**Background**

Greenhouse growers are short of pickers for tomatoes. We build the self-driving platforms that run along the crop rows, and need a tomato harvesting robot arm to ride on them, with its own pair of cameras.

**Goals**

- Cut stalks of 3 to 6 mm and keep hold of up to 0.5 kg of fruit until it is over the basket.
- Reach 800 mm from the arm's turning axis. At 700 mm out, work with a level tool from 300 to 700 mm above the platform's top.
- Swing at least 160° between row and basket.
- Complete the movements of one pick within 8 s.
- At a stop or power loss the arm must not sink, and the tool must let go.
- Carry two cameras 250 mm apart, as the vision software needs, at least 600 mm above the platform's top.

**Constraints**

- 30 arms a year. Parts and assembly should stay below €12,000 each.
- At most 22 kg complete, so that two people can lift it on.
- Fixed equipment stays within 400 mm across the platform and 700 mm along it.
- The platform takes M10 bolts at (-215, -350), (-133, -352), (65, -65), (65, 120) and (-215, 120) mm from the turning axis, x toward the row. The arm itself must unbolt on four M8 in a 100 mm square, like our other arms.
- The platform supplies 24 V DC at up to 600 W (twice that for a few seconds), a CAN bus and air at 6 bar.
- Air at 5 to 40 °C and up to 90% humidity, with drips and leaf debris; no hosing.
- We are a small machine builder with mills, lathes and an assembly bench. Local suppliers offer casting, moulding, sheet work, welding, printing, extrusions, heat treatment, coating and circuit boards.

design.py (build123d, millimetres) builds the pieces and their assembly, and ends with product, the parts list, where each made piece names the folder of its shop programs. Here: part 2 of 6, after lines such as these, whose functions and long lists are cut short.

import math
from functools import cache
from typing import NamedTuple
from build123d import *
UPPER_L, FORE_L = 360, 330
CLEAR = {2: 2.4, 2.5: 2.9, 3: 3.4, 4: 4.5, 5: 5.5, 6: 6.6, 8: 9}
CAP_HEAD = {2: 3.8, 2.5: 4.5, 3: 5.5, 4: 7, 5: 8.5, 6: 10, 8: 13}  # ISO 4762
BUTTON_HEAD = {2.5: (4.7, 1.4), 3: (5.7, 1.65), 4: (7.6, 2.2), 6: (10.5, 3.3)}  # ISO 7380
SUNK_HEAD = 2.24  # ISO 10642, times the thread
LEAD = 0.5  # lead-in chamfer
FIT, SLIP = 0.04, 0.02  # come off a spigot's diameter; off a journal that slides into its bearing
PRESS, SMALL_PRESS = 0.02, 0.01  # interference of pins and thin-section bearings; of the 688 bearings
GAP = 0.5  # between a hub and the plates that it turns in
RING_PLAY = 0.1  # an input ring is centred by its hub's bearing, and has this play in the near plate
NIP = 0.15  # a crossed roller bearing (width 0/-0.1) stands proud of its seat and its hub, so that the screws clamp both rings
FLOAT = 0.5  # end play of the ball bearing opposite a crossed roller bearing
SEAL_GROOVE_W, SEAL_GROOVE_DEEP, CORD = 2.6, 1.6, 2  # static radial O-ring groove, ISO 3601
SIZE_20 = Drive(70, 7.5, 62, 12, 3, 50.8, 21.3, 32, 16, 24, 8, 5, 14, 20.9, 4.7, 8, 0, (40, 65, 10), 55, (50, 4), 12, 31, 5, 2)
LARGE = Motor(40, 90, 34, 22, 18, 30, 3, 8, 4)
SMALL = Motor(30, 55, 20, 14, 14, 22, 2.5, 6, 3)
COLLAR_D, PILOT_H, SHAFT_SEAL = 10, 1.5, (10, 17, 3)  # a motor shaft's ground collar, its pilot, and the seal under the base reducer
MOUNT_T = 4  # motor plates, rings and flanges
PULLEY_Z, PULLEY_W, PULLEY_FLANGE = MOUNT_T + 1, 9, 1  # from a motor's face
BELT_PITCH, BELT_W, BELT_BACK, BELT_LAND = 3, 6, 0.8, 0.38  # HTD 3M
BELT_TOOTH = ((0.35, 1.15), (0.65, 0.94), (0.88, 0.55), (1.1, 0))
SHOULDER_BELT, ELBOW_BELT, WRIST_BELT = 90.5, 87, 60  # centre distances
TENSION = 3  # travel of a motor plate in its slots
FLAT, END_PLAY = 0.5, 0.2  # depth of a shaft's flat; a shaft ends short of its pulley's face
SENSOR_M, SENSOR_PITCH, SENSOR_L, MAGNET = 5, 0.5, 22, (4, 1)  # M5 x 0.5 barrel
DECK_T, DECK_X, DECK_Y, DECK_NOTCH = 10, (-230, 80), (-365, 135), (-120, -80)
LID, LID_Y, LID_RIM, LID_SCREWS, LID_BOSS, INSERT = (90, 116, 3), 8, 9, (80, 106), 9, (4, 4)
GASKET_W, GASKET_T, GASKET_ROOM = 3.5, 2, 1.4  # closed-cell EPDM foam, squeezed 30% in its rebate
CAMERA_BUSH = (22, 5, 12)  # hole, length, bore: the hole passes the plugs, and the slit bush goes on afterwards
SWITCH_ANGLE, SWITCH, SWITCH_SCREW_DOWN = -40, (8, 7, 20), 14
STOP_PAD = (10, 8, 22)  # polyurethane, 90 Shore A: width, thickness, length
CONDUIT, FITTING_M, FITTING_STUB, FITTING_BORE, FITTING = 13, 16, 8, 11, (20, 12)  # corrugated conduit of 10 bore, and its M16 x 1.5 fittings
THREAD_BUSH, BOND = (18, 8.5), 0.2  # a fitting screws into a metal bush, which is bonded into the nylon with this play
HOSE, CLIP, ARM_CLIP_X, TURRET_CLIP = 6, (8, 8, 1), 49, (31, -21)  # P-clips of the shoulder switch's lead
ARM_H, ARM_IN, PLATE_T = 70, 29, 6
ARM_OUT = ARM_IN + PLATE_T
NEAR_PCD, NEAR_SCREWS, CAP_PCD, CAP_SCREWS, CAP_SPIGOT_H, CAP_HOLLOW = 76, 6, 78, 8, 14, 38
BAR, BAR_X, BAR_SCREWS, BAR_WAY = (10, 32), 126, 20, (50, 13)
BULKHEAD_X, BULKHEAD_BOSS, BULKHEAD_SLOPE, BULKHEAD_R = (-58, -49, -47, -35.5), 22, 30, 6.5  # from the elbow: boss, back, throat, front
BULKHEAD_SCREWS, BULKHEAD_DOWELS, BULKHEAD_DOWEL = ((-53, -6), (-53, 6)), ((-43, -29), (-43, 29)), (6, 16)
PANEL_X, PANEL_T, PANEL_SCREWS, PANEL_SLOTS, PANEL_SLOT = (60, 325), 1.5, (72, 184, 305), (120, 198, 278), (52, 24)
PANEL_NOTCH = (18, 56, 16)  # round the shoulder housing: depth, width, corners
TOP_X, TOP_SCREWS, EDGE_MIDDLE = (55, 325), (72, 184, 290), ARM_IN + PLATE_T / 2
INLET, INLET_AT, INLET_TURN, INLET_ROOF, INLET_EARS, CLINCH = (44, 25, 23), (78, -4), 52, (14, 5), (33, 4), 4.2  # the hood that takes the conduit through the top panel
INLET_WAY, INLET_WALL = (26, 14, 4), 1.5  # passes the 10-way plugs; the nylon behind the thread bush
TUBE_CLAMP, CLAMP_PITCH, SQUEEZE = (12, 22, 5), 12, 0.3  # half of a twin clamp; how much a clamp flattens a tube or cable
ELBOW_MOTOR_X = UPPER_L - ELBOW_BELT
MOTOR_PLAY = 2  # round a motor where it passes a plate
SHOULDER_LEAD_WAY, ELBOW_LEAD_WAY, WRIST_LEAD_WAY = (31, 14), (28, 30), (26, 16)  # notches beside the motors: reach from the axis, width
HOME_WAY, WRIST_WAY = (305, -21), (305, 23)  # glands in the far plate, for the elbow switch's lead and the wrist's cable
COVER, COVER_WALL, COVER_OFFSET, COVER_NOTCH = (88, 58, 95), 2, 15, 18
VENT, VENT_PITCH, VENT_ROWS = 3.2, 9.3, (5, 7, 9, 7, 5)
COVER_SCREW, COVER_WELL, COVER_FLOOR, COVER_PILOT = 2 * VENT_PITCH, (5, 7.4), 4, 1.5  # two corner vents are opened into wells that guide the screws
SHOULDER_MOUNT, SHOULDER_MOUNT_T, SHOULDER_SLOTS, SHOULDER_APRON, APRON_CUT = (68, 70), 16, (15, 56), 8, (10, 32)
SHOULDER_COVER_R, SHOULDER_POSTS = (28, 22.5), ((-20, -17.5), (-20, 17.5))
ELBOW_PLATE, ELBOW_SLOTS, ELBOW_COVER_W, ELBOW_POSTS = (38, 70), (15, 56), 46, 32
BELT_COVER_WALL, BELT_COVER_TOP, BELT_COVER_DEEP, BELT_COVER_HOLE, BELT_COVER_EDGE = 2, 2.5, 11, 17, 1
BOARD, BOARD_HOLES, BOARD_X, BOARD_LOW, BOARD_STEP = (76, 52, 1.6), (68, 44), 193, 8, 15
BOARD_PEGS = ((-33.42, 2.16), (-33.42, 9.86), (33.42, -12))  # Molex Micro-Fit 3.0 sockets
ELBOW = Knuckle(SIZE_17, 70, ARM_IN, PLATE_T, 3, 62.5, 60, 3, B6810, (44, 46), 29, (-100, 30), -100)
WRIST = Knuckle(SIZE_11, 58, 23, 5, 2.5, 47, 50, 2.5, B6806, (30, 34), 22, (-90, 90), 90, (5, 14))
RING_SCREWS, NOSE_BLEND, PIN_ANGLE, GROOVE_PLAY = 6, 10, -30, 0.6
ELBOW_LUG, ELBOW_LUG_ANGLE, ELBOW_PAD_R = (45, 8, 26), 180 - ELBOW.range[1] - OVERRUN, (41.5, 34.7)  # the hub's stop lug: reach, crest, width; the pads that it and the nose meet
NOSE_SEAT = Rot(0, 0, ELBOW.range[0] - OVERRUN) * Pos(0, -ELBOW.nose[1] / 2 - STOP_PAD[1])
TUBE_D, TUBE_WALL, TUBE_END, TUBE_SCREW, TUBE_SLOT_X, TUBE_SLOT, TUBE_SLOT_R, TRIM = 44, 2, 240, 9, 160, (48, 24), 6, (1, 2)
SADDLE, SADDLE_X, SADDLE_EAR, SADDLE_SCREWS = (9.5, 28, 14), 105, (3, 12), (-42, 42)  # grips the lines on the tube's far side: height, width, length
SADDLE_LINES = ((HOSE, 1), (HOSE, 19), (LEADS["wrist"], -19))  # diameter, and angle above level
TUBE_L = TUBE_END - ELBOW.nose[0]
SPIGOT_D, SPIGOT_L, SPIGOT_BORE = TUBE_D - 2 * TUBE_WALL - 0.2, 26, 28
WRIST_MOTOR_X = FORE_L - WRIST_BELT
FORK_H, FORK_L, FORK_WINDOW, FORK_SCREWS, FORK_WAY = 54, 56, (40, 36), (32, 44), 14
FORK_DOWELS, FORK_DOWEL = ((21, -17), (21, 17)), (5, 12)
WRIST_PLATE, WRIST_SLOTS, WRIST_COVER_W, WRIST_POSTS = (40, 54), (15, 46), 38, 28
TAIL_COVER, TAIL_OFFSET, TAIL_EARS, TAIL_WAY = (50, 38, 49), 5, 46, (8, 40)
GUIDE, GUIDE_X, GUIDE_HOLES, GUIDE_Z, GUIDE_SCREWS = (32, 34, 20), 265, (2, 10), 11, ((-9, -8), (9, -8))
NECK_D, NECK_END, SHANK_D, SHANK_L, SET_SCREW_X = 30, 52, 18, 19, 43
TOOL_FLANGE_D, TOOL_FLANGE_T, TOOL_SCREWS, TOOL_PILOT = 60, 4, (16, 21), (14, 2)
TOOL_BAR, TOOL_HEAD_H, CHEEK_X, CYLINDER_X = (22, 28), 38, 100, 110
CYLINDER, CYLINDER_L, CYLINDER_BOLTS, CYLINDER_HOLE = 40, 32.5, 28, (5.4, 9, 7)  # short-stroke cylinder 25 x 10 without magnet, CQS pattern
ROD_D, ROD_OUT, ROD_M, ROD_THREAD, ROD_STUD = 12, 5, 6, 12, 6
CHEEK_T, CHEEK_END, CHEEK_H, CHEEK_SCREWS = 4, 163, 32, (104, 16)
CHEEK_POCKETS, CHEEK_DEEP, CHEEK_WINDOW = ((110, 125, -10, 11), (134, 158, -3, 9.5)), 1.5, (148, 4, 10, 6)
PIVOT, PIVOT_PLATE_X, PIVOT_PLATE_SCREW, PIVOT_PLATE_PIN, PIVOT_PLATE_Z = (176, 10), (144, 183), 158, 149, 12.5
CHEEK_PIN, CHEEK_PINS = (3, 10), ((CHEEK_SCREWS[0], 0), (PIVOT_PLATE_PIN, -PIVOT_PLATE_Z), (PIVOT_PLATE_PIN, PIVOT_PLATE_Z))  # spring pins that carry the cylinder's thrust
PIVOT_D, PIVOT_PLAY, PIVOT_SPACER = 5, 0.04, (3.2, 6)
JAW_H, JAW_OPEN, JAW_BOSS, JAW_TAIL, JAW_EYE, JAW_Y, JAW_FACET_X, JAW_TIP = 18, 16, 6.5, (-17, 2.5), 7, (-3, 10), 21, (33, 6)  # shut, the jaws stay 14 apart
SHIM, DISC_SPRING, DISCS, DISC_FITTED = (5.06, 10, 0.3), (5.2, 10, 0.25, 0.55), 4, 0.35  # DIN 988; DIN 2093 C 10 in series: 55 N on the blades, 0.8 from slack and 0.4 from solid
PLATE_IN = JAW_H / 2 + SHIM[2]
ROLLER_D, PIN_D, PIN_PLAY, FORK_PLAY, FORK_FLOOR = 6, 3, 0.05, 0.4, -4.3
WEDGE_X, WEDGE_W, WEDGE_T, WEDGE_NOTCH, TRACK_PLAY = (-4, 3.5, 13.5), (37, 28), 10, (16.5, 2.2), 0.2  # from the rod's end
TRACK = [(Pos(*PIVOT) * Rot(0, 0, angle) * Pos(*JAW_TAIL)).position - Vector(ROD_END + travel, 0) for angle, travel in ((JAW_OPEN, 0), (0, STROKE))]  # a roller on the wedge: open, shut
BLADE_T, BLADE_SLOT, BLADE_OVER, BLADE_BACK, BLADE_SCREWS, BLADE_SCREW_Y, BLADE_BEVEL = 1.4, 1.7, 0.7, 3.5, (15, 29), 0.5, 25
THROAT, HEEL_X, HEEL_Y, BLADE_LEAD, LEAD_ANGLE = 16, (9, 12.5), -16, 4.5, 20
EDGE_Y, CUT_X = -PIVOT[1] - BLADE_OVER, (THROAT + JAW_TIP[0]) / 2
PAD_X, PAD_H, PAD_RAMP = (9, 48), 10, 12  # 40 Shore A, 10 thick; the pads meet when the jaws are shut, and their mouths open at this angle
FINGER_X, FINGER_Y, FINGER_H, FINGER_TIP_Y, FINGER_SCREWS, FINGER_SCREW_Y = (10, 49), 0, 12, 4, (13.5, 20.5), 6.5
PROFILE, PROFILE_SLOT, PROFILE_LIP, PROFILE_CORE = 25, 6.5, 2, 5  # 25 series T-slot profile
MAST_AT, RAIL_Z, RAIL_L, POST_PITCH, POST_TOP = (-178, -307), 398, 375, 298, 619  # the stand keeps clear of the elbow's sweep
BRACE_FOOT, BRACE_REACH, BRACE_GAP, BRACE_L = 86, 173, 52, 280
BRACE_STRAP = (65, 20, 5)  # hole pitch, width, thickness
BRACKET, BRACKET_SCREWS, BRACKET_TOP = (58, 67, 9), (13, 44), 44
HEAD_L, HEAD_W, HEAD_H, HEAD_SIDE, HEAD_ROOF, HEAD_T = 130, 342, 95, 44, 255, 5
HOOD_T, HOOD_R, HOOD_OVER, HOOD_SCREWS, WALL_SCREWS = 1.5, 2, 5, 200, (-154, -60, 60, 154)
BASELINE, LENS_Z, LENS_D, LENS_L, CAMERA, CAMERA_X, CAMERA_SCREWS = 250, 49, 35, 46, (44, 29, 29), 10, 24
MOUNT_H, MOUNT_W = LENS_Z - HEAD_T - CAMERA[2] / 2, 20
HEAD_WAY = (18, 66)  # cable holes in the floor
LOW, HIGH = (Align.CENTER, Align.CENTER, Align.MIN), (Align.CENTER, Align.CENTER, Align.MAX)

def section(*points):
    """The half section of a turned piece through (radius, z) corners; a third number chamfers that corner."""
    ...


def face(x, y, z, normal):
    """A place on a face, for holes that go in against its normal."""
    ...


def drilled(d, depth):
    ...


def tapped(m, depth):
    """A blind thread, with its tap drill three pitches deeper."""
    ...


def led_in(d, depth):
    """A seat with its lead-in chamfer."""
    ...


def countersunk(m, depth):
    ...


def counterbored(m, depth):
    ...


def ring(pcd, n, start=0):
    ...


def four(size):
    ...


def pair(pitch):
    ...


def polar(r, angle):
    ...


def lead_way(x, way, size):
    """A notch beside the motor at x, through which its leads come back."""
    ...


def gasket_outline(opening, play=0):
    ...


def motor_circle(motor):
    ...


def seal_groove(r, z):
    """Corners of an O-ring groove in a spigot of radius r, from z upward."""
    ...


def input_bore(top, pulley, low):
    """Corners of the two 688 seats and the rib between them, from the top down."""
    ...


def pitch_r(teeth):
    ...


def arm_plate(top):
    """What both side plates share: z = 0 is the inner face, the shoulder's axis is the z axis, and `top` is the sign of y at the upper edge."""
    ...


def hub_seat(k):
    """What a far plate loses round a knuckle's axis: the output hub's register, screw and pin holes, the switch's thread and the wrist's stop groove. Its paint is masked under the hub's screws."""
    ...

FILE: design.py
def make_far_plate():
    with BuildPart() as plate:
        add(arm_plate(-1))
        extrude(lead_way(ELBOW_MOTOR_X, -1, ELBOW_LEAD_WAY), PLATE_T, mode=Mode.SUBTRACT)
        with Locations((0, 0, PLATE_T)):
            led_in(SIZE_20.od, PLATE_T)
            with ring(CAP_PCD, CAP_SCREWS, 180 / CAP_SCREWS):
                drilled(CLEAR[3], PLATE_T)
            with Locations((SHOULDER_BELT, 0)), four(SHOULDER_SLOTS):
                drilled(4, PLATE_T)
            with Locations((BOARD_X, 0)), four(BOARD_HOLES):  # the drivers slide out as one stack
                countersunk(3, PLATE_T)
            with Locations((ELBOW_MOTOR_X - COVER_OFFSET - COVER_SCREW, 0)), pair(2 * COVER_SCREW):
                drilled(COVER_WELL[1] + 0.4, COVER_PILOT + 0.2)
                drilled(2.5, PLATE_T)
            for (x, z), m in ((HOME_WAY, 12), (WRIST_WAY, 16)):
                with Locations((x, -z)):
                    drilled(m, PLATE_T)
        with Locations(face(ARM_CLIP_X, -ARM_H / 2, PLATE_T / 2, (0, -1, 0))):
            tapped(3, 7)
        with Locations((UPPER_L, 0, 0)):
            add(hub_seat(ELBOW), mode=Mode.SUBTRACT)
    return plate.part


def make_spacer_bar():
    with BuildPart() as bar:
        Box(*BAR, 2 * ARM_IN)
        with Locations(Pos(0, 0, ARM_IN), Pos(0, 0, -ARM_IN) * Rot(180, 0, 0)), pair(BAR_SCREWS):
            tapped(4, 9.5)
        with BuildSketch(Plane.YZ):
            SlotOverall(*BAR_WAY, rotation=90)
        extrude(amount=BAR[0], both=True, mode=Mode.SUBTRACT)
    return bar.part


def make_elbow_bulkhead():
    """The elbow's axis is its z axis. Its through holes dowel both plates in line; it closes the drivers' room and carries the elbow's stop pads."""
    (boss, back, throat, front), top, seat = BULKHEAD_X, ARM_H / 2 - 0.2, -STOP_PAD[1]
    slope, swing = math.radians(BULKHEAD_SLOPE), ELBOW_LUG[0] + 1
    roof = [(x, (swing + x * math.cos(slope)) / math.sin(slope)) for x in (throat, front)]
    with BuildPart() as bulkhead:
        with BuildSketch() as side:
            Polygon((back, -top), (front, -top), (front, seat), (throat, seat), *roof, (front, top), (back, top), align=None)
            with Locations(((boss + back) / 2, 0)):
                Rectangle(back - boss, BULKHEAD_BOSS)
            fillet(side.vertices().filter_by(lambda v: boss + 1 < v.X < throat + 1 and 1 - seat < abs(v.Y) < top - 1), BULKHEAD_R)
            with Locations(NOSE_SEAT):
                Rectangle(ARM_H, ARM_H, align=(Align.MIN, Align.MIN), mode=Mode.SUBTRACT)
        extrude(amount=ARM_IN, both=True)
        with Locations(*BULKHEAD_DOWELS):
            Hole((BULKHEAD_DOWEL[0] - PRESS) / 2)
        with Locations(Pos(0, 0, ARM_IN), Pos(0, 0, -ARM_IN) * Rot(180, 0, 0)), Locations(*BULKHEAD_SCREWS):
            tapped(4, 9.5)
    return bulkhead.part


def panel_blank(ends, screws):
    with BuildSketch() as blank:
        with Locations((sum(ends) / 2, 0)):
            RectangleRounded(ends[1] - ends[0], 2 * ARM_OUT, 2)
        with Locations(*[(x, 0) for x in screws]), pair(2 * EDGE_MIDDLE):
            Circle(CLEAR[2.5] / 2, mode=Mode.SUBTRACT)
    return blank.sketch


def make_closing_panel():
    """Under the arm, where its slots vent and drain it."""
    with BuildPart() as panel:
        with BuildSketch():
            add(panel_blank(PANEL_X, PANEL_SCREWS))
            with Locations(*[(x, 0) for x in PANEL_SLOTS]):
                SlotOverall(*PANEL_SLOT, mode=Mode.SUBTRACT)
            with Locations((PANEL_X[0], 0)):
                RectangleRounded(2 * PANEL_NOTCH[0], *PANEL_NOTCH[1:], mode=Mode.SUBTRACT)
        extrude(amount=PANEL_T)
    return panel.part


def make_top_panel():
    """Roofs the drivers; its one opening lies under the conduit inlet's gasket."""
    with BuildPart() as panel:
        with BuildSketch():
            add(panel_blank(TOP_X, TOP_SCREWS))
            with Locations(Pos(*INLET_AT) * Rot(0, 0, INLET_TURN)):
                RectangleRounded(*INLET_WAY, mode=Mode.SUBTRACT)
                with pair(INLET_EARS[0]):
                    Circle(CLINCH / 2, mode=Mode.SUBTRACT)
        extrude(amount=PANEL_T)
    return panel.part


def make_conduit_inlet():
    """Stands on z = 0; the conduit's fitting screws into its back, and the cores go down through its floor."""
    (length, width, height), (roof, nose), (pitch, ear) = INLET, INLET_ROOF, INLET_EARS
    back, wall, end = -length / 2, FITTING_STUB - length / 2, INLET_WAY[0] / 2
    sill = back + THREAD_BUSH[1] + INLET_WALL
    with BuildPart() as inlet:
        with BuildSketch(Plane.XZ):
            Polygon((back, 0), (-back, 0), (-back, nose), (back + roof, height), (back, height), align=None)
        extrude(amount=width / 2, both=True)
        with BuildSketch():
            SlotCenterToCenter(pitch, 9, rotation=90)
            with pair(pitch):
                Circle(CLEAR[3] / 2, mode=Mode.SUBTRACT)
        extrude(amount=ear)
        with BuildSketch(Plane.XZ):
            Polygon((sill, 0), (end, 0), (end, nose), (back + roof, height - ear), (wall, height - ear), (wall, ear), (sill, ear), align=None)
        extrude(amount=INLET_WAY[1] / 2 - 1, both=True, mode=Mode.SUBTRACT)
        extrude(gasket_outline(INLET_WAY, 0.3), GASKET_ROOM, mode=Mode.SUBTRACT)
        with Locations(face(back, 0, height / 2, (-1, 0, 0))):
            led_in(THREAD_BUSH[0] + BOND, THREAD_BUSH[1])
    return inlet.part


def make_tube_clamp():
    """Two of them, face to face on z = 0, squeeze both air tubes under one screw."""
    length, width, t = TUBE_CLAMP
    with BuildPart() as clamp:
        with BuildSketch():
            RectangleRounded(length, width, 1.5)
            Circle(CLEAR[2.5] / 2, mode=Mode.SUBTRACT)
        extrude(amount=t)
        with Locations((0, 0, -SQUEEZE / 2)), pair(CLAMP_PITCH):
            Cylinder(HOSE / 2, length, rotation=(0, 90, 0), mode=Mode.SUBTRACT)
    return clamp.part


def make_motor_cover():
    length, width, height = COVER
    with BuildPart() as cover:
        with BuildSketch():
            SlotOverall(length, width)
        extrude(amount=height)
        fillet(cover.edges().group_by(Axis.Z)[-1], 1)
        with BuildSketch():
            SlotOverall(length - 2 * COVER_WALL, width - 2 * COVER_WALL)
        extrude(amount=height - COVER_WALL, mode=Mode.SUBTRACT)
        with BuildSketch():  # each well is webbed to the wall, and its foot is a pilot in the side plate
            with Locations((COVER_SCREW, 0)), pair(width):
                Rectangle(COVER_WALL, width - 2 * COVER_SCREW)
            SlotOverall(length - COVER_WALL, width - COVER_WALL, mode=Mode.INTERSECT)
        extrude(amount=height - COVER_WALL)
        with Locations((COVER_SCREW, 0, height)), pair(2 * COVER_SCREW):
            Cylinder(COVER_WELL[1] / 2, height + COVER_PILOT, align=HIGH)
            drilled(COVER_WELL[0], height - COVER_FLOOR)
            drilled(CLEAR[2.5], height + COVER_PILOT)
        with Locations((length / 2, 0)):
            Box(20, COVER_NOTCH, COVER_NOTCH, align=LOW, mode=Mode.SUBTRACT)
        for row, count in enumerate(VENT_ROWS, -(len(VENT_ROWS) // 2)):
            with Locations((0, row * VENT_PITCH, height)), GridLocations(VENT_PITCH, 0, count, 1):
                drilled(VENT, COVER_WALL)
    return cover.part


def make_motor_plate(motor, size, slots, m, thick=MOUNT_T, apron=0):
    """The motor's axis is its z axis; it slides in its slots to tension the belt."""
    with BuildPart() as plate:
        with BuildSketch():
            with Locations((-apron, 0)):
                RectangleRounded(*size, 2)
            with four(slots):
                SlotCenterToCenter(TENSION, CLEAR[m], mode=Mode.SUBTRACT)
        extrude(amount=thick)
        with Locations((0, 0, thick)):
            drilled(motor.pilot + FIT, thick)
            with motor_circle(motor):
                countersunk(motor.m, thick)
    return plate.part


def make_elbow_motor_plate():
    return make_motor_plate(LARGE, ELBOW_PLATE, ELBOW_SLOTS, 4)


def make_wrist_motor_plate():
    return make_motor_plate(SMALL, WRIST_PLATE, WRIST_SLOTS, 3)


def make_shoulder_motor_mount():  # its apron closes the belt cover's underside
    with BuildPart() as mount:
        add(make_motor_plate(LARGE, SHOULDER_MOUNT, SHOULDER_SLOTS, 4, SHOULDER_MOUNT_T, SHOULDER_APRON))
        with BuildSketch():  # the apron's corners would meet the upright when the arm dips below level
            back, (cut_x, cut_y), half = -SHOULDER_APRON - SHOULDER_MOUNT[0] / 2, APRON_CUT, SHOULDER_MOUNT[1] / 2
            Polygon((back, half - cut_y), (back + cut_x, half), (back, half), align=None)
            mirror(about=Plane.XZ)
        extrude(amount=SHOULDER_MOUNT_T, mode=Mode.SUBTRACT)
        with Locations(Rot(180, 0, 0)):
            led_in(LARGE.d + 1, SHOULDER_MOUNT_T - MOUNT_T)
        with Locations((0, 0, SHOULDER_MOUNT_T)), Locations(*SHOULDER_POSTS):
            drilled(3, SHOULDER_MOUNT_T)
    return mount.part


def make_belt_cover(centres, width, posts):
    """Centred between its pulleys, open toward z = 0."""
    top = BELT_COVER_DEEP + BELT_COVER_TOP
    with BuildPart() as cover:
        with BuildSketch():
            SlotCenterToCenter(centres, width)
        extrude(amount=top)
        fillet(cover.edges().group_by(Axis.Z)[-1], BELT_COVER_EDGE)
        with BuildSketch():
            SlotCenterToCenter(centres, width - 2 * BELT_COVER_WALL)
        extrude(amount=BELT_COVER_DEEP, mode=Mode.SUBTRACT)
        with Locations((0, 0, top)):
            with GridLocations(centres, 0, 2, 1):
                drilled(BELT_COVER_HOLE, top)
            with pair(posts):
                drilled(CLEAR[3], BELT_COVER_TOP)
    return cover.part


def make_elbow_belt_cover():
    return make_belt_cover(ELBOW_BELT, ELBOW_COVER_W, ELBOW_POSTS)


def make_wrist_belt_cover():
    return make_belt_cover(WRIST_BELT, WRIST_COVER_W, WRIST_POSTS)


def belt_run(r1, r2, centres):
    """Two circles and the tangents between them."""
    lean = math.asin((r1 - r2) / centres)
    a, b = Vector(r1 * math.sin(lean), r1 * math.cos(lean)), Vector(centres + r2 * math.sin(lean), r2 * math.cos(lean))
    with BuildSketch() as run:
        with BuildLine():
            Line(a, b)
            ThreePointArc(b, (centres + r2, 0), (b.X, -b.Y))
            Line((b.X, -b.Y), (a.X, -a.Y))
            ThreePointArc((a.X, -a.Y), (-r1, 0), a)
        make_face()
    return run.sketch


def make_shoulder_belt_cover():
    deep, (r1, r2) = BELT_COVER_DEEP + 1, SHOULDER_COVER_R
    with BuildPart() as cover:
        extrude(belt_run(r1, r2, SHOULDER_BELT), deep + BELT_COVER_TOP, (0, 0, 1))
        fillet(cover.edges().group_by(Axis.Z)[-1], BELT_COVER_EDGE)
        extrude(belt_run(r1 - BELT_COVER_WALL, r2 - BELT_COVER_WALL, SHOULDER_BELT), deep, (0, 0, 1), mode=Mode.SUBTRACT)
        with Locations((0, 0, deep + BELT_COVER_TOP), (SHOULDER_BELT, 0, deep + BELT_COVER_TOP)):
            drilled(BELT_COVER_HOLE, BELT_COVER_TOP)
        with Locations((SHOULDER_BELT, 0, deep + BELT_COVER_TOP)), Locations(*SHOULDER_POSTS):
            drilled(CLEAR[3], BELT_COVER_TOP)
    return cover.part


def make_driver_board():
    with BuildPart() as board:
        with BuildSketch():
            RectangleRounded(*BOARD[:2], 2)
            with four(BOARD_HOLES):
                Circle(1.6, mode=Mode.SUBTRACT)
            with Locations(*BOARD_PEGS):
                Circle(1.5, mode=Mode.SUBTRACT)
        extrude(amount=BOARD[2])
    return board.part


# ======== Elbow, forearm and wrist

def knuckle_hub(k):
    """A drum with a nose along x, bored for the reducer and both bearings."""
    g, (length, height) = k.drive, k.nose
    with BuildPart() as hub:
        with BuildSketch(Plane.XY.offset(NIP)) as plan:
            Circle(k.d / 2)
            Rectangle(length, height, align=(Align.MIN, Align.CENTER))
            fillet(plan.vertices().filter_by(lambda v: 0 < v.X < length - 1 and abs(v.Y) > 1), NOSE_BLEND)
        extrude(amount=k.width - NIP)
        with Locations((0, 0, k.width)):
            led_in(k.bearing[1] - PRESS, k.bearing[2])
            drilled(g.od, k.width - g.seat)
            drilled(g.room, k.width)
        with Locations((0, 0, g.seat)), ring(g.pcd, g.n):
            tapped(g.m, 2.5 * g.m)
        with Locations(Pos(0, 0, NIP) * Rot(180, 0, 0)):
            led_in(g.roller[1], g.roller[2] - NIP)
            with ring(k.retainer_pcd, RING_SCREWS):
                tapped(2.5, 6.5)
            if k.pin:
                with Locations(polar(k.retainer_pcd / 2, PIN_ANGLE)):
                    drilled(k.pin[0] - PRESS, k.pin_seat + 1.5)
    return hub.part


def tube_spigot():
    """Goes into the forearm tube: along z from its shoulder."""
    with BuildPart() as spigot:
        revolve(section((0, 0), (SPIGOT_D / 2, 0), (SPIGOT_D / 2, SPIGOT_L, LEAD), (0, SPIGOT_L)), Axis.Z)
        with Locations((0, 0, SPIGOT_L)):
            drilled(SPIGOT_BORE, SPIGOT_L - 2)
        with Locations((0, 0, TUBE_SCREW)), ring(SPIGOT_D, 4), Locations(Rot(0, 90, 0)):
            drilled(3, SPIGOT_D / 4)
    return spigot.part


def make_elbow_hub():
    (reach, crest, width), r = ELBOW_LUG, ELBOW.d / 2
    with BuildPart() as hub:
        add(knuckle_hub(ELBOW))
        with BuildSketch(Plane.XY.offset(NIP).rotated((0, 0, ELBOW_LUG_ANGLE))) as lug:
            Circle(r)
            Polygon((0, 0), (r / 2, -3 * crest), (reach - 1, -crest), (reach, 0), align=None)
            roots = lug.vertices().filter_by(lambda v: abs(math.hypot(v.X, v.Y) - r) < 0.01).sort_by(Axis.Y)
            fillet(roots[-1], 3.2)
            fillet(lug.vertices().sort_by_distance(roots[0])[0], NOSE_BLEND)
            Circle(r - 1, mode=Mode.SUBTRACT)
        extrude(amount=width - NIP)
        with Locations(Pos(ELBOW.nose[0], 0, ELBOW.back) * Rot(0, 90, 0)):
            add(tube_spigot())
    return hub.part


def make_wrist_hub():
    length = NECK_END - WRIST.nose[0]
    with BuildPart() as hub:
        add(knuckle_hub(WRIST))
        with Locations(Pos(NECK_END, 0, WRIST.back) * Rot(0, 90, 0)):
            Cylinder(NECK_D / 2, length, align=HIGH)
            led_in(SHANK_D, SHANK_L + 1)
        with Locations((SET_SCREW_X, 0, WRIST.back + NECK_D / 2)):
            drilled(5, NECK_D / 2)
    return hub.part


def make_retainer(k):
    """Clamps the crossed roller bearing's outer ring; z = 0 lies on that ring."""
    with BuildPart() as retainer:
        revolve(section((k.drive.room / 2, 0), (k.d / 2, 0, 0.3), (k.d / 2, k.retainer_t, 0.3), (k.drive.room / 2, k.retainer_t, 0.3)), Axis.Z)
        with Locations((0, 0, k.retainer_t)):
            with ring(k.retainer_pcd, RING_SCREWS):
                countersunk(2.5, k.retainer_t)
            with Locations(polar(k.home_r, 180 + k.home)):
                drilled(MAGNET[0] + 0.1, MAGNET[1])
            if k.pin:
                with Locations(polar(k.retainer_pcd / 2, PIN_ANGLE)):
                    drilled(k.pin[0] + 0.2, k.retainer_t)
    return retainer.part


def make_ring(k):
    """Carries the input shaft and the hub's near bearing, which slides on over an O-ring; its seat on the near plate lies on z = 0."""
    shoulder, r, journal = FLOAT - k.plate_t - GAP, (k.spigot - RING_PLAY) / 2, (k.bearing[0] - SLIP) / 2
    low = shoulder - FLOAT - k.bearing[2]
    with BuildPart() as cap:
        revolve(section((journal, low, LEAD), *seal_groove(journal, low + (k.bearing[2] - SEAL_GROOVE_W) / 2), (journal, shoulder), (r, shoulder, 0.3), (r, 0), (k.d / 2, 0), (k.d / 2, MOUNT_T, LEAD),
                        *input_bore(MOUNT_T, PULLEY_Z, low)), Axis.Z)
        with Locations((0, 0, MOUNT_T)), ring(k.ring_pcd, RING_SCREWS):
            countersunk(k.ring_m, MOUNT_T)
    return cap.part


def make_forearm_tube():
    """Along x from the elbow's end."""
    with BuildPart() as tube:
        with BuildSketch(Plane.YZ):
            Circle(TUBE_D / 2)
            Circle(TUBE_D / 2 - TUBE_WALL, mode=Mode.SUBTRACT)
        extrude(amount=TUBE_L)
        with Locations(*[Pos(x, 0, 0) * Rot(90 * k, 0, 0) * Pos(0, 0, TUBE_D / 2) for x in (TUBE_SCREW, TUBE_L - TUBE_SCREW) for k in range(4)]):
            drilled(CLEAR[3], 2 * TUBE_WALL)
        with Locations(*[Pos(SADDLE_X - ELBOW.nose[0], 0, 0) * Rot(angle - 90, 0, 0) * Pos(0, 0, TUBE_D / 2) for angle in SADDLE_SCREWS]):
            drilled(3, 2 * TUBE_WALL)
        with BuildSketch(Plane.XZ):  # the wrist cable's way on the far side
            with Locations((TUBE_SLOT_X - ELBOW.nose[0], 0)):
                RectangleRounded(*TUBE_SLOT, TUBE_SLOT_R)
        extrude(amount=-TUBE_D, mode=Mode.SUBTRACT)
    return tube.part


def make_forearm_saddle():
    """The tube's axis is its z axis; it presses both air tubes and the wrist's cable onto the tube."""
    (height, width, length), (ear, ear_w), r = SADDLE, SADDLE_EAR, TUBE_D / 2
    with BuildPart() as saddle:
        with BuildSketch():
            Circle(r + height)
            Rectangle(TUBE_D, width, align=(Align.MIN, Align.CENTER), mode=Mode.INTERSECT)
            with Locations(*[polar(r, angle) for angle in SADDLE_SCREWS]):
                Rectangle(2 * ear, ear_w)
            Circle(r, mode=Mode.SUBTRACT)
            for d, angle in SADDLE_LINES:
                with Locations(polar(r - SQUEEZE, angle)):
                    SlotOverall(2 * d, d, mode=Mode.SUBTRACT)
        extrude(amount=length / 2, both=True)
        with Locations(*[polar(r + ear, angle) * Rot(0, 90, 0) for angle in SADDLE_SCREWS]):
            drilled(CLEAR[3], 2 * ear)
    return saddle.part


def make_wrist_block():
    """Joins the tube to the wrist plates; the motor's axis is its z axis."""
    back, w = TUBE_END - WRIST_MOTOR_X, WRIST.inside
    with BuildPart() as block:
        with BuildSketch():
            with Locations((back + FORK_L / 2, 0)):
                RectangleRounded(FORK_L, FORK_H, 2)
            RectangleRounded(*FORK_WINDOW, 12, mode=Mode.SUBTRACT)
            add(lead_way(0, -1, WRIST_LEAD_WAY), mode=Mode.SUBTRACT)
        extrude(amount=w, both=True)
        with Locations(*FORK_DOWELS):  # one hole takes a dowel of each plate, so that the two lie in line
            Hole((FORK_DOWEL[0] - PRESS) / 2)
        with Locations(Pos(back, 0, 0) * Rot(0, -90, 0)):
            add(tube_spigot())
            with Locations((0, 0, 2)):  # the leads
                drilled(FORK_WAY, 14)
        with Locations((0, 0, w)):
            with four(FORK_SCREWS):
                tapped(3, 8)
            with four(WRIST_SLOTS):
                tapped(3, 8)
        with Locations(Pos(0, 0, -w) * Rot(180, 0, 0)):
            with four(FORK_SCREWS):
                tapped(3, 8)
            with pair(TAIL_EARS):
                tapped(3, 8)
        with Locations(*[face(GUIDE_X - WRIST_MOTOR_X + x, FORK_H / 2, -y, (0, 1, 0)) for x, y in GUIDE_SCREWS]):
            drilled(3, FORK_H / 2)
    return block.part


def wrist_plate():
    """What both wrist plates share: z = 0 is the inner face, and the wrist's axis is the z axis."""
    with BuildPart() as plate:
        with BuildSketch() as plan:
            Rectangle(FORE_L - TUBE_END, FORK_H, align=(Align.MAX, Align.CENTER))
            Circle(WRIST.d / 2)
            fillet(plan.vertices().filter_by(lambda v: -WRIST.d / 2 < v.X < -1), 20)
            fillet(plan.vertices().group_by(Axis.X)[0], 2)
        extrude(amount=WRIST.plate_t)
        with Locations((-WRIST_BELT, 0, WRIST.plate_t)):
            drilled(SMALL.d + 2 * MOTOR_PLAY, WRIST.plate_t)
            with four(FORK_SCREWS):
                countersunk(3, WRIST.plate_t)
            with Locations(*FORK_DOWELS):
                drilled(FORK_DOWEL[0] + PRESS, WRIST.plate_t)
    return plate.part


def make_near_wrist_plate():
    t = WRIST.plate_t
    with BuildPart() as plate:
        add(wrist_plate())
        with Locations((0, 0, t)):
            led_in(WRIST.spigot, t)
            with ring(WRIST.ring_pcd, RING_SCREWS):
                drilled(WRIST.ring_m, t)
            with Locations((-WRIST_BELT / 2, 0)), pair(WRIST_POSTS):
                drilled(3, t)
            with Locations((-WRIST_BELT, 0)), four(WRIST_SLOTS):
                drilled(CLEAR[3], t)
    return plate.part

def make_far_wrist_plate():
    t = WRIST.plate_t
    with BuildPart() as plate:
        add(wrist_plate())
        add(hub_seat(WRIST), mode=Mode.SUBTRACT)
        extrude(lead_way(-WRIST_BELT, -1, WRIST_LEAD_WAY), t, mode=Mode.SUBTRACT)
        with Locations((-WRIST_BELT, 0, t)), pair(TAIL_EARS):
            drilled(CLEAR[3], t)
    return plate.part


def make_wrist_motor_cover():
    """The motor's axis is its z axis."""
    length, width, height = TAIL_COVER
    with BuildPart() as cover:
        with BuildSketch():
            with Locations((-TAIL_OFFSET, 0)):
                SlotOverall(length, width)
        extrude(amount=height)
        fillet(cover.edges().group_by(Axis.Z)[-1], 1)
        with BuildSketch():
            SlotCenterToCenter(TAIL_EARS, 8, rotation=90)
            with pair(TAIL_EARS):
                Circle(CLEAR[3] / 2, mode=Mode.SUBTRACT)
        extrude(amount=3)
        with BuildSketch():
            with Locations((-TAIL_OFFSET, 0)):
                SlotOverall(length - 2 * COVER_WALL, width - 2 * COVER_WALL)
        extrude(amount=height - COVER_WALL, mode=Mode.SUBTRACT)
        with Locations(face(length / 2 - TAIL_OFFSET, 0, TAIL_WAY[1], (1, 0, 0))):  # the home switch and its lead pass here
            drilled(TAIL_WAY[0], 2 * COVER_WALL)
        with Locations((-TAIL_OFFSET, 0, height)), GridLocations(VENT_PITCH, VENT_PITCH, 3, 3):
            drilled(VENT, COVER_WALL)
    return cover.part


def make_wrist_box():
    """Guides both air tubes, which slide through it as the wrist bends."""
    length, width, height = GUIDE
    with BuildPart() as box:
        with BuildSketch():
            RectangleRounded(length, width, 1.5)
        extrude(amount=height)
        with Locations(*[face(length / 2, y, GUIDE_Z, (1, 0, 0)) for y in GUIDE_HOLES]):
            drilled(HOSE + 0.6, length)
        with Locations(*[(x, y, height) for x, y in GUIDE_SCREWS]):
            counterbored(3, height)
    return box.part


# ======== Tool

def make_tool_flange():
    """Its seat on the wrist's neck lies on z = 0."""
    r, t, (pilot, high) = (SHANK_D - FIT) / 2, TOOL_FLANGE_T, TOOL_PILOT
    with BuildPart() as flange:
        revolve(section((0, -SHANK_L), (r, -SHANK_L, LEAD), (r, 0), (TOOL_FLANGE_D / 2, 0, LEAD), (TOOL_FLANGE_D / 2, t, LEAD), ((pilot - FIT) / 2, t), ((pilot - FIT) / 2, t + high, LEAD), (0, t + high)), Axis.Z)
        with Locations((0, -SHANK_D / 2, SET_SCREW_X - NECK_END)):  # the set screw's flat
            Box(SHANK_D, 2, 8, mode=Mode.SUBTRACT)
        with Locations(Rot(180, 0, 0)), four(TOOL_SCREWS[::-1]):
            countersunk(3, t)
    return flange.part


def make_tool_bar():
    """In the tool's own coordinates: x from the wrist's axis."""
    start, (w, h) = NECK_END + TOOL_FLANGE_T, TOOL_BAR
    with BuildPart() as bar:
        with BuildSketch(Plane.YZ.offset(start)):
            RectangleRounded(w, h, 1)
        extrude(amount=CHEEK_X - start)
        with BuildSketch(Plane.YZ.offset(CHEEK_X)):  # the cylinder's seat, between the cheeks
            RectangleRounded(CYLINDER, TOOL_HEAD_H, 1)
        extrude(amount=CYLINDER_X - CHEEK_X)
        with Locations(Pos(start, 0, 0) * Rot(0, -90, 0)):
            led_in(TOOL_PILOT[0], CHEEK_X - start - 8)
            with four(TOOL_SCREWS[::-1]):
                tapped(3, 7)
        with Locations(Pos(CYLINDER_X, 0, 0) * Rot(0, 90, 0)), four((CYLINDER_BOLTS, CYLINDER_BOLTS)):
            drilled(5, CYLINDER_X - CHEEK_X)
        with Locations(*[face(CHEEK_SCREWS[0], way * CYLINDER / 2, 0, (0, way, 0)) for way in (-1, 1)]):
            drilled(CHEEK_PIN[0], CHEEK_PIN[1] - CHEEK_T + 1)
        with Locations(*[face(CHEEK_SCREWS[0], way * CYLINDER / 2, k * CHEEK_SCREWS[1] / 2, (0, way, 0)) for way in (-1, 1) for k in (-1, 1)]):
            tapped(3, 7)
    return bar.part


def make_near_cheek():
    """x along the tool, y up, z outward from the cylinder's side."""
    wx, wy, wl, wh = CHEEK_WINDOW
    with BuildPart() as cheek:
        with BuildSketch():
            with Locations(((CHEEK_X + CHEEK_END) / 2, 0)):
                RectangleRounded(CHEEK_END - CHEEK_X, CHEEK_H, 1)
            with Locations((wx, wy)):  # shows the wedge, and lets it be greased
                SlotOverall(wl, wh, mode=Mode.SUBTRACT)
        extrude(amount=CHEEK_T)
        with BuildSketch(Plane.XY.offset(CHEEK_T)):
            for x0, x1, y0, y1 in CHEEK_POCKETS:
                with Locations(((x0 + x1) / 2, (y0 + y1) / 2)):
                    RectangleRounded(x1 - x0, y1 - y0, 2.5)
        extrude(amount=-CHEEK_DEEP, mode=Mode.SUBTRACT)
        with Locations((CHEEK_SCREWS[0], 0, CHEEK_T)), pair(CHEEK_SCREWS[1]):
            drilled(CLEAR[3], CHEEK_T)
        with Locations((PIVOT_PLATE_SCREW, 0, CHEEK_T)), pair(2 * PIVOT_PLATE_Z):
            drilled(CLEAR[2.5], CHEEK_T)
        with Locations(*CHEEK_PINS):
            Hole(CHEEK_PIN[0] / 2)
    return cheek.part


def make_far_cheek():
    with BuildPart() as cheek:
        add(mirror(make_near_cheek(), Plane.YZ, mode=Mode.PRIVATE))
    return cheek.part


def jaw_plate(side, bore):
    """What the plates under and over the jaws share, in the tool's own coordinates: each takes half of the thrust, so none of it acts off the rod's line."""
    x0, x1 = PIVOT_PLATE_X
    with BuildPart() as plate:
        with BuildSketch(Plane.XY.offset(side * PLATE_IN)) as plan:
            with Locations(((x0 + x1) / 2, 0)):
                Rectangle(x1 - x0, CYLINDER)
            fillet(plan.vertices().group_by(Axis.X)[-1], 6)
            with Locations((PIVOT[0], 0)), pair(2 * PIVOT[1]):
                Circle(bore / 2, mode=Mode.SUBTRACT)
        extrude(amount=side * (CHEEK_H / 2 - PLATE_IN))
        for way in (-1, 1):
            with Locations(face(PIVOT_PLATE_SCREW, way * CYLINDER / 2, side * PIVOT_PLATE_Z, (0, way, 0))):
                tapped(2.5, 7)
            with Locations(face(PIVOT_PLATE_PIN, way * CYLINDER / 2, side * PIVOT_PLATE_Z, (0, way, 0))):
                drilled(CHEEK_PIN[0], CHEEK_PIN[1] - CHEEK_T + 1)
    return plate.part


def make_pivot_plate():
    with BuildPart() as plate:
        add(jaw_plate(-1, PIVOT_D - PRESS))
        with Locations((PIVOT[0], 0)):
            Hole(3 / 2)
    return plate.part


def make_pivot_strap():
    """Holds the pivot pins' upper ends, with a pocket round each for its disc springs."""
    with BuildPart() as strap:
        add(jaw_plate(1, PIVOT_D + PRESS))
        with Locations(Pos(PIVOT[0], 0, JAW_H / 2) * Rot(180, 0, 0)), pair(2 * PIVOT[1]):
            drilled(DISC_SPRING[1] + 0.5, DISCS * DISC_FITTED)
        with Locations((PIVOT[0], 0, CHEEK_H / 2)):
            countersunk(3, CHEEK_H / 2)
    return strap.part


def make_pivot_spacer():
    bore, d = PIVOT_SPACER
    with BuildPart() as spacer:
        revolve(section((bore / 2, -PLATE_IN), (d / 2, -PLATE_IN), (d / 2, PLATE_IN), (bore / 2, PLATE_IN)), Axis.Z)
    return spacer.part


def make_wedge():
    """Its seat on the rod's end lies on x = 0. Two straight tracks spread the jaws' tails, with the same leverage over the whole stroke, and draw them in again."""
    (rear, hip, front), (wide, narrow), (notch, r), (mouth, end) = WEDGE_X, WEDGE_W, WEDGE_NOTCH, TRACK
    with BuildPart() as wedge:
        with BuildSketch():
            Polygon((rear, 0), (front, 0), (front, narrow / 2), (hip, wide / 2), (rear, wide / 2), align=None)
            for middle in ((mouth + end) / 2, Vector(front, mouth.Y)):
                SlotCenterPoint(middle, mouth, ROLLER_D + TRACK_PLAY, mode=Mode.SUBTRACT)
            mirror(about=Plane.XZ)
            with Locations((rear, 0)):
                RectangleRounded(-2 * rear, notch, r, mode=Mode.SUBTRACT)
        extrude(amount=WEDGE_T / 2, both=True)
        with Locations(face(0, 0, 0, (-1, 0, 0))):
            drilled(ROD_M, front)
    return wedge.part


def make_jaw_roller(bore=PIN_D + PIN_PLAY):
    """Hardened, on a hardened pin in food-grade grease."""
    with BuildPart() as roller:
        revolve(section((bore / 2, -WEDGE_T / 2), (ROLLER_D / 2, -WEDGE_T / 2, 0.3), (ROLLER_D / 2, WEDGE_T / 2, 0.3), (bore / 2, WEDGE_T / 2)), Axis.Z)
    return roller.part


def make_jaw():
    """As it lies when shut, with its pivot as the z axis and the cut toward -y; the other jaw is the same piece turned over. Only its blade reaches the stalk."""
    (tip, tip_y), (inner, back) = JAW_TIP, JAW_Y
    with BuildPart() as jaw:
        with BuildSketch() as plan:
            Polygon((0, inner), (tip, inner), (tip, tip_y), (JAW_FACET_X, back), (FINGER_X[0], back), (0, JAW_BOSS - 1), align=None)
            Circle(JAW_BOSS)
            SlotCenterPoint((JAW_TAIL[0] / 2, JAW_TAIL[1] / 2), JAW_TAIL, JAW_EYE)
            fillet(plan.vertices().filter_by(lambda v: abs(math.hypot(v.X, v.Y) - JAW_BOSS) < 0.01), 3.5)
        extrude(amount=JAW_H / 2, both=True)
        with Locations((FORK_FLOOR, 0)):
            Box(tip, 2 * back, WEDGE_T + FORK_PLAY, align=(Align.MAX, Align.CENTER, Align.CENTER), mode=Mode.SUBTRACT)
        with Locations((HEEL_X[0] - 1, BLADE_BACK)):
            Box(tip, back, BLADE_SLOT, align=(Align.MIN, Align.MAX, Align.MIN), mode=Mode.SUBTRACT)
        Hole((PIVOT_D + PIVOT_PLAY) / 2)
        with Locations(JAW_TAIL):
            Hole((PIN_D - PRESS) / 2)
        with Locations(*[(x, FINGER_SCREW_Y) for x in FINGER_SCREWS]):
            Hole(3 / 2)
        with Locations(*[(x, BLADE_SCREW_Y, JAW_H / 2) for x in BLADE_SCREWS]):  # the heads bear on the blade itself
            drilled(CAP_HEAD[2] + 0.4, JAW_H / 2 - 1)
            drilled(2, JAW_H)
    return jaw.part


def make_blade():
    """In the jaw's coordinates, with its ground face on z = 0. The heels always ride on each other and close the throat; the edge's front corner dips behind the pad."""
    (rear, toe), tip, back = HEEL_X, JAW_TIP[0], BLADE_BACK - 0.1
    corner, bevel = tip - BLADE_LEAD, BLADE_T / math.tan(math.radians(BLADE_BEVEL))
    with BuildPart() as blade:
        with BuildSketch() as plan:
            Polygon((rear, back), (rear, HEEL_Y), (toe, HEEL_Y), (THROAT, EDGE_Y), (corner, EDGE_Y), (tip, EDGE_Y + BLADE_LEAD * math.tan(math.radians(LEAD_ANGLE))), (tip, back), align=None)
            fillet(plan.vertices().filter_by(lambda v: v.X < THROAT - 1), 1.5)
            with Locations(*[(x, BLADE_SCREW_Y) for x in BLADE_SCREWS]):
                Circle(1.1, mode=Mode.SUBTRACT)
        extrude(amount=BLADE_T)
        for start, length in ((Pos(THROAT, EDGE_Y), tip - THROAT), (Pos(corner, EDGE_Y) * polar(-BLADE_LEAD, LEAD_ANGLE), 3 * BLADE_LEAD)):
            with BuildSketch(Plane(start * Plane.YZ.location)):
                Polygon((-bevel, -BLADE_T), (bevel, BLADE_T), (-bevel, BLADE_T), align=None)
            extrude(amount=length, mode=Mode.SUBTRACT)
    return blade.part


def make_finger():
    """In the jaw's coordinates, about its own middle plane."""
    (x0, x1), y0, y1 = FINGER_X, FINGER_Y, JAW_Y[1]
    with BuildPart() as finger:
        with BuildSketch() as plan:
            Polygon((x0, y0), (x1, y0), (x1, FINGER_TIP_Y), (JAW_TIP[0], y1), (x0, y1), align=None)
            fillet(plan.vertices(), 1)
            with Locations(*[(x, FINGER_SCREW_Y) for x in FINGER_SCREWS]):
                Circle(CLEAR[3] / 2, mode=Mode.SUBTRACT)
        extrude(amount=FINGER_H / 2, both=True)
    return finger.part


def make_stalk_pad():
    """In the jaw's coordinates. It is thick enough to take a whole stalk with little force, and reaches back to where a hanging stalk passes a raised tool."""
    (x0, x1), y0, y1, mouth = PAD_X, -PIVOT[1], FINGER_Y, JAW_TIP[0]
    with BuildPart() as pad:
        with BuildSketch() as plan:
            Polygon((x0, y0), (mouth, y0), (x1, y0 + (x1 - mouth) * math.tan(math.radians(PAD_RAMP))), (x1, y1), (x0, y1), align=None)
            fillet(plan.vertices().filter_by(lambda v: v.Y < 0), 1)
        extrude(amount=PAD_H)
    return pad.part


# ======== Camera stand and head

def profile_section():
    """25 x 25 profile with 6.5 mm slots."""
    lip, slot = PROFILE / 2 - PROFILE_LIP, PROFILE_SLOT / 2
    half = [(PROFILE, slot), (lip, slot), (lip, 6.5), (lip - 2, 6.5), (5, 3)]
    with BuildSketch() as profile:
        RectangleRounded(PROFILE, PROFILE, 1.5)
        Circle(PROFILE_CORE / 2, mode=Mode.SUBTRACT)
        with PolarLocations(0, 4):
            Polygon(*half, *[(x, -y) for x, y in half[::-1]], align=None, mode=Mode.SUBTRACT)
    return profile.sketch


def make_profile(length):
    with BuildPart() as bar:
        extrude(profile_section(), length)
    return bar.part


def make_camera_mast():
    with BuildPart() as mast:
        extrude(profile_section(), RAIL_Z - PROFILE / 2 - DECK_T)
        with Locations(Rot(180, 0, 0)):
            drilled(6, 18)
    return mast.part


def make_camera_rail():
    return make_profile(RAIL_L)


def make_camera_post():
    return make_profile(POST_TOP - RAIL_Z - PROFILE / 2)


def make_brace():
    return make_profile(BRACE_L)


def make_brace_strap():
    pitch, w, t = BRACE_STRAP
    with BuildPart() as strap:
        with BuildSketch():
            SlotCenterToCenter(pitch, w, rotation=90)
            with pair(pitch):
                Circle(CLEAR[6] / 2, mode=Mode.SUBTRACT)
        extrude(amount=t)
    return strap.part


def make_camera_bracket():
    """Hangs from y = 0, with z outward from the post."""
    w, h, t = BRACKET
    with BuildPart() as bracket:
        with Locations((0, -h / 2)):
            Box(w, h, t, align=LOW)
        with Locations(*[(0, -y, t) for y in BRACKET_SCREWS]):
            countersunk(6, t)
        with Locations(*[face(k * BRACKET_TOP / 2, 0, t / 2, (0, 1, 0)) for k in (-1, 1)]):
            tapped(4, 9)
    return bracket.part


def make_camera_floor():
    with BuildPart() as floor:
        Box(HEAD_L, HEAD_W, HEAD_T, align=LOW)
        with Locations((0, 0, HEAD_T)):
            with four((BRACKET_TOP, POST_PITCH + PROFILE + BRACKET[2])):
                drilled(CLEAR[4], HEAD_T)
            with Locations(*[(k * (HEAD_L - HEAD_T) / 2, y) for k in (-1, 1) for y in WALL_SCREWS]):
                drilled(CLEAR[2.5], HEAD_T)
            with Locations((CAMERA_X, 0)), four((CAMERA_SCREWS, BASELINE)):
                drilled(CLEAR[3], HEAD_T)
            with Locations((HEAD_WAY[0], 0)), pair(2 * HEAD_WAY[1]):
                drilled(CAMERA_BUSH[0], HEAD_T)
    return floor.part


def gable(grow, low):
    """The head's outline along the row, grown by `grow` and cut off at the height `low`."""
    slope = math.atan2(HEAD_H - HEAD_SIDE, (HEAD_W - HEAD_ROOF) / 2)
    w, side = HEAD_W / 2 + grow, HEAD_SIDE + grow * math.tan((math.pi / 2 - slope) / 2)
    roof, h = HEAD_ROOF / 2 + grow * math.tan(slope / 2), HEAD_H + grow
    with BuildSketch() as outline:
        Polygon((-w, low), (w, low), (w, side), (roof, h), (-roof, h), (-w, side), align=None)
        fillet(outline.vertices().filter_by(lambda v: v.Y > low + 1), HOOD_R + grow)
    return outline.sketch


def make_rear_wall():
    with BuildPart() as wall:
        extrude(gable(0, HEAD_T), HEAD_T)
        with Locations(*[face(x, HEAD_T, HEAD_T / 2, (0, -1, 0)) for x in WALL_SCREWS], *[face(k * HOOD_SCREWS / 2, HEAD_H, HEAD_T / 2, (0, 1, 0)) for k in (-1, 1)]):
            tapped(2.5, 6)
    return wall.part


def make_front_wall():
    with BuildPart() as wall:
        add(make_rear_wall())
        with Locations((0, LENS_Z, HEAD_T)), GridLocations(BASELINE, 0, 2, 1):
            drilled(LENS_D + 1, HEAD_T)
    return wall.part


def make_camera_hood():
    """x along the row, y up, z along the cameras' view."""
    with BuildPart() as hood:
        extrude(gable(HOOD_T, 0), HEAD_L / 2 + HOOD_OVER, both=True)
        extrude(gable(0, -1), HEAD_L, both=True, mode=Mode.SUBTRACT)
        with Locations(Pos(0, HEAD_H + HOOD_T, 0) * Rot(-90, 0, 0)), four((HOOD_SCREWS, HEAD_L - HEAD_T)):
            drilled(CLEAR[2.5], HOOD_T)
    return hood.part


def make_camera_mount():
    with BuildPart() as mount:
        with BuildSketch():
            RectangleRounded(CAMERA[0] - 4, MOUNT_W, 3)
            with GridLocations(CAMERA_SCREWS, 0, 2, 1):
                Circle(CLEAR[3] / 2, mode=Mode.SUBTRACT)
        extrude(amount=MOUNT_H)
    return mount.part


# ======== Bought parts

def hexagon(af, height, z=0):
    with BuildSketch(Plane.XY.offset(z)) as plan:
        RegularPolygon(af / 2, 6, major_radius=False)
    return extrude(plan.sketch, height, mode=Mode.PRIVATE)


def make_tube(bore, d, height):
    """Washers, magnets, pins and unions."""
    with BuildPart() as part:
        Cylinder(d / 2, height, align=LOW)
        if bore:
            Hole(bore / 2)
    return part.part


@cache
def make_screw(kind, m, length):
    """A cap, button, sunk or set screw, by the middle of its head's underside, or of its top if it is sunk or set."""
    r, tip = m / 2, [(0, -length), (m / 2, -length, m / 10)]
    with BuildPart() as screw:
        if kind == "cap":
            top = m
            revolve(section(*tip, (r, 0), (CAP_HEAD[m] / 2, 0), (CAP_HEAD[m] / 2, top, m / 10), (0, top)), Axis.Z)
        elif kind == "button":
            d, top = BUTTON_HEAD[m]
            revolve(section(*tip, (r, 0), (d / 2, 0), (d / 2, 0.15 * top), (0.44 * d, 0.45 * top), (0.34 * d, 0.78 * top), (0.22 * d, top), (0, top)), Axis.Z)
        elif kind == "sunk":
            top = 0
            revolve(section(*tip, (r, (1 - SUNK_HEAD) * r), (SUNK_HEAD * r, 0), (0, 0)), Axis.Z)
        else:
            top = 0
            revolve(section(*tip, (r, 0), (0, 0)), Axis.Z)
        add(hexagon({"cap": 0.8, "set": 0.5}.get(kind, 0.62) * m, -0.45 * m, top), mode=Mode.SUBTRACT)
    return screw.part


def make_standoff(length):
    with BuildPart() as post:
        add(hexagon(5.5, length))
        Cylinder(1.5, 6, align=HIGH)
        with Locations((0, 0, length)):
            drilled(3, 6.5)
    return post.part


def make_ball_ring(size, outer):
    bore, d, w = size
    split = bore + 0.32 * (d - bore)
    with BuildPart() as race:
        if outer:
            revolve(section((split / 2 + 0.2, 0), (d / 2, 0, 0.25), (d / 2, w, 0.25), (split / 2 + 0.2, w)), Axis.Z)
        else:
            revolve(section((bore / 2, 0, 0.25), (split / 2, 0), (split / 2, w), (bore / 2, w, 0.25)), Axis.Z)
    return race.part


def make_roller_ring(g, outer):  # the rollers are drawn as one ridge on the inner ring
    bore, d, w = g.roller
    p, h, c = (bore + d) / 4 - 0.2, 0.27 * w * (0.7 if d < 40 else 1), w / 2
    with BuildPart() as race:
        if outer:
            revolve(section((p + 0.25, 0), (d / 2, 0, 0.4), (d / 2, w, 0.4), (p + 0.25, w), (p + 0.25, c + h), (p + 0.25 + h, c), (p + 0.25, c - h)), Axis.Z)
        else:
            revolve(section((bore / 2, 0, 0.4), (p - 0.25, 0), (p - 0.25, c - h), (p, c - h), (p + h, c), (p, c + h), (p - 0.25, c + h), (p - 0.25, w), (bore / 2, w, 0.4)), Axis.Z)
    return race.part


def make_circular_spline(g):
    with BuildPart() as spline:  # its fine teeth are drawn as a smooth face
        revolve(section((0.501 * g.pd, 0), (g.od / 2, 0, 0.4), (g.od / 2, g.w, 0.4), (0.501 * g.pd, g.w)), Axis.Z)
        with ring(g.pcd, g.n):
            Hole((CLEAR[g.m] + 0.1) / 2)
    return spline.part


def make_flexspline(g):
    r, t, low, b = 0.4965 * g.pd, 0.012 * g.pd, -g.depth, g.boss / 2
    with BuildPart() as cup:
        revolve(section((g.bore / 2, low), (b, low), (b, low + t / 2), (r - 4 * t, low + t / 2), (r - t / 2, low + 4 * t), (r - t / 2, -t), (r, 0), (r, g.w), (r - 1.5 * t, g.w),
                        (r - 1.5 * t, low + 4.5 * t), (r - 4.5 * t, low + 1.5 * t), (b, low + 1.5 * t), (b, low + g.boss_t), (g.bore / 2, low + g.boss_t)), Axis.Z)
        with ring(g.boss_pcd, g.boss_n):
            Hole(CLEAR[g.boss_m] / 2)
    return cup.part


def make_wave_generator(g):
    ball, mid, w = 0.07 * g.pd, 0.41 * g.pd, g.w - 0.3
    with BuildPart() as plug:
        revolve(section((g.shaft / 2, 0), (0.475 * g.pd, 0), (0.475 * g.pd, w), (mid + 0.4 * ball, w), (mid + 0.4 * ball, g.w / 2), (mid - 0.4 * ball, g.w / 2), (mid - 0.4 * ball, w),
                        (g.hub / 2, w), (g.hub / 2, g.w + g.hub_h), (g.shaft / 2, g.w + g.hub_h)), Axis.Z)
        with Locations((0, 0, g.w / 2)), PolarLocations(mid, 23):
            Cylinder(0.35 * ball, 0.7 * ball)
        if g.set_m:
            with Locations(face(g.hub / 2, 0, g.w + g.hub_h / 2, (1, 0, 0))):
                drilled(g.set_m, g.hub / 2)
        else:
            with Locations((g.shaft / 2 + 0.01, 0, 0)):
                Box(2 * FLAT, g.shaft, g.w + g.hub_h - 1, align=LOW)
    return plug.part


def make_lip_seal(size):
    r, h, w = size[0] / 2, (size[1] - size[0]) / 2, size[2]
    case = [(0.93, 0), (1, 0.1), (1, 0.9), (0.93, 1), (0.76, 1), (0.72, 0.95), (0.72, 0.28)]
    lip = [(0.3, 0.28), (0.25, 0.42), (0.3, 0.56), (0.4, 0.66), (0.36, 0.88), (0.23, 0.95), (0, 0.72), (0.205, 0.28), (0.22, 0)]
    with BuildPart() as seal:
        revolve(section(*[(r + a * h, b * w) for a, b in case], *[(r + a * w, b * w) for a, b in lip]), Axis.Z)
    return seal.part


def make_o_ring(bore):
    with BuildPart() as seal:
        Torus((bore + CORD) / 2, CORD / 2)
    return seal.part


def make_motor_case(k):
    r, tail = k.d / 2, k.shaft / 2 - 1
    with BuildPart() as case:
        revolve(section((COLLAR_D / 2 + 0.05, PILOT_H), (k.pilot / 2, PILOT_H), (k.pilot / 2, 0), (r, 0, 0.5), (r, -k.case, 0.5), (tail + 0.05, -k.case), (tail + 0.05, 6 - k.case), (0.8 * r, 6 - k.case),
                        (0.8 * r, -9), (COLLAR_D / 2 + 0.05, -9)), Axis.Z)
        with motor_circle(k):
            drilled(k.m, 7)
    return case.part


def make_motor_rotor(k):
    """Shaft, armature, brake disc and code wheel."""
    r, tail, disc, wheel, end = k.d / 2, k.shaft / 2 - 1, -k.case - 5, -k.case - k.brake - 5, PULLEY_Z + PULLEY_W - END_PLAY
    with BuildPart() as rotor:
        revolve(section((0, wheel - 1), (0.6 * r, wheel - 1), (0.6 * r, wheel), (tail, wheel), (tail, disc - 2), (0.75 * r, disc - 2), (0.75 * r, disc), (tail, disc), (tail, 6.05 - k.case), (0.4 * r, 6.05 - k.case),
                        (0.75 * r, 14 - k.case), (0.75 * r, -16), (0.45 * r, -9.05), (COLLAR_D / 2, -9.05), (COLLAR_D / 2, PULLEY_Z), (k.shaft / 2, PULLEY_Z), (k.shaft / 2, end, 0.3), (0, end)), Axis.Z)
        with Locations((k.shaft / 2, 0, PULLEY_Z)):
            Box(2 * FLAT, k.shaft, PULLEY_W, align=LOW, mode=Mode.SUBTRACT)
        with Locations((0, 0, end)):
            drilled(k.end_m, 10)
    return rotor.part


def make_motor_brake(k):
    r, top, tail = k.d / 2, -k.case, k.shaft / 2 - 0.5
    with BuildPart() as brake:
        revolve(section((tail, top), (r, top, 0.5), (r, top - k.brake, 0.5), (tail, top - k.brake), (tail, top - 7.2), (0.8 * r, top - 7.2), (0.8 * r, top - 4.8), (tail, top - 4.8)), Axis.Z)
    return brake.part


def make_motor_encoder(k):
    r, top = k.d / 2 - 1, -k.case - k.brake
    with BuildPart() as encoder:
        revolve(section((r - 3, top), (r, top), (r, top - k.encoder, 1), (0, top - k.encoder), (0, top - 9), (r - 3, top - 9)), Axis.Z)
    return encoder.part


def make_pulley(teeth, bore):
    r = pitch_r(teeth) - BELT_LAND
    with BuildPart() as pulley:
        with BuildSketch():
            Circle(r)
            with PolarLocations(r, teeth, 180 / teeth):
                SlotOverall(2.6, 2.2, mode=Mode.SUBTRACT)
        extrude(amount=PULLEY_W)
        with Locations((0, 0, 0), (0, 0, PULLEY_W - PULLEY_FLANGE)):
            Cylinder(r + 2, PULLEY_FLANGE, align=LOW)
        with BuildSketch():  # D bore
            Circle(bore / 2 + 0.01)
            with Locations((bore / 2 + 0.01, 0)):
                Rectangle(2 * FLAT, bore, mode=Mode.SUBTRACT)
        extrude(amount=PULLEY_W, mode=Mode.SUBTRACT)
    return pulley.part


def belt_spans(n1, n2, centres):
    """The runs' lean, a run's length, and the pitch length."""
    r1, r2 = pitch_r(n1), pitch_r(n2)
    lean = math.asin((r1 - r2) / centres)
    run = centres * math.cos(lean)
    return lean, run, 2 * run + r1 * (math.pi + 2 * lean) + r2 * (math.pi - 2 * lean)


def make_belt(n1, n2, centres):
    r1, r2 = pitch_r(n1), pitch_r(n2)
    lean, run, length = belt_spans(n1, n2, centres)
    wrap, sin, cos = r2 * (math.pi - 2 * lean), math.sin(lean), math.cos(lean)

    def point(s, h):
        """s along the loop from the top of the first pulley, h outside the pitch line."""
        if s < run:
            return (r1 + h) * sin + s * cos, (r1 + h) * cos - s * sin
        if s < run + wrap:
            t = math.pi / 2 - lean - (s - run) / r2
            return centres + (r2 + h) * math.cos(t), (r2 + h) * math.sin(t)
        if s < 2 * run + wrap:
            return centres + (r2 + h) * sin - (s - run - wrap) * cos, -(r2 + h) * cos - (s - run - wrap) * sin
        t = lean - math.pi / 2 - (s - 2 * run - wrap) / r1
        return (r1 + h) * math.cos(t), (r1 + h) * math.sin(t)

    tooth = [(-u, d) for u, d in BELT_TOOTH[::-1]] + list(BELT_TOOTH)
    inside = [point((k + 0.5) * BELT_PITCH + u, -BELT_LAND - d) for k in range(round(length / BELT_PITCH)) for u, d in tooth]
    with BuildPart() as belt:
        extrude(belt_run(r1 + BELT_BACK, r2 + BELT_BACK, centres), BELT_W / 2, both=True)
        with BuildSketch():
            Polygon(*inside[::-1], align=None)
        extrude(amount=BELT_W, both=True, mode=Mode.SUBTRACT)
    return belt.part


def make_barrel_switch():
    """Its sensing face lies on z = 0."""
    with BuildPart() as switch:
        revolve(section((0, 0), (SENSOR_M / 2, 0, 0.3), (SENSOR_M / 2, SENSOR_L, 0.3), (0, SENSOR_L)), Axis.Z)
    return switch.part


def make_block_switch():
    w, t, h = SWITCH
    with BuildPart() as switch:
        with Locations((t / 2, 0, 0)):
            Box(t, w, h, align=HIGH)
        with Locations(face(t, 0, -SWITCH_SCREW_DOWN, (1, 0, 0))):
            counterbored(3, t)
    return switch.part


def make_hex_nut(d, af, height):
    """Stands on z = 0."""
    with BuildPart() as nut:
        add(hexagon(af, height))
        Hole(d / 2)
    return nut.part


def make_insert():
    d, length = INSERT
    with BuildPart() as insert:
        revolve(section((1.5, -length), (d / 2, -length), (d / 2, 0), (1.5, 0)), Axis.Z)
    return insert.part


def make_clinch_nut():
    with BuildPart() as nut:
        revolve(section((1.5, -0.9), (CLINCH / 2, -0.9), (CLINCH / 2, 0), (3.15, 0), (3.15, 1.5), (1.5, 1.5)), Axis.Z)
    return nut.part


def make_spring_pin(d, length, turn=0):
    """ISO 8752, as it sits in its hole; its slot is turned from y into the line of its load."""
    wall = d / 5
    with BuildPart() as pin:
        revolve(section((d / 2 - wall, 0), (d / 2, 0, wall / 2), (d / 2, length, wall / 2), (d / 2 - wall, length)), Axis.Z)
        with Locations(polar(d / 2, turn - 90)):
            Box(d, 0.12 * d, length, align=LOW, mode=Mode.SUBTRACT)
    return pin.part


def make_conduit_fitting():
    (d, height), bore, r = FITTING, FITTING_BORE / 2, FITTING_M / 2
    with BuildPart() as fitting:
        revolve(section((bore, -FITTING_STUB), (r, -FITTING_STUB, 0.5), (r, 0), (d / 2, 0), (d / 2, height, 1.5), (CONDUIT / 2 + 0.3, height), (CONDUIT / 2 + 0.3, 2), (bore, 2)), Axis.Z)
    return fitting.part
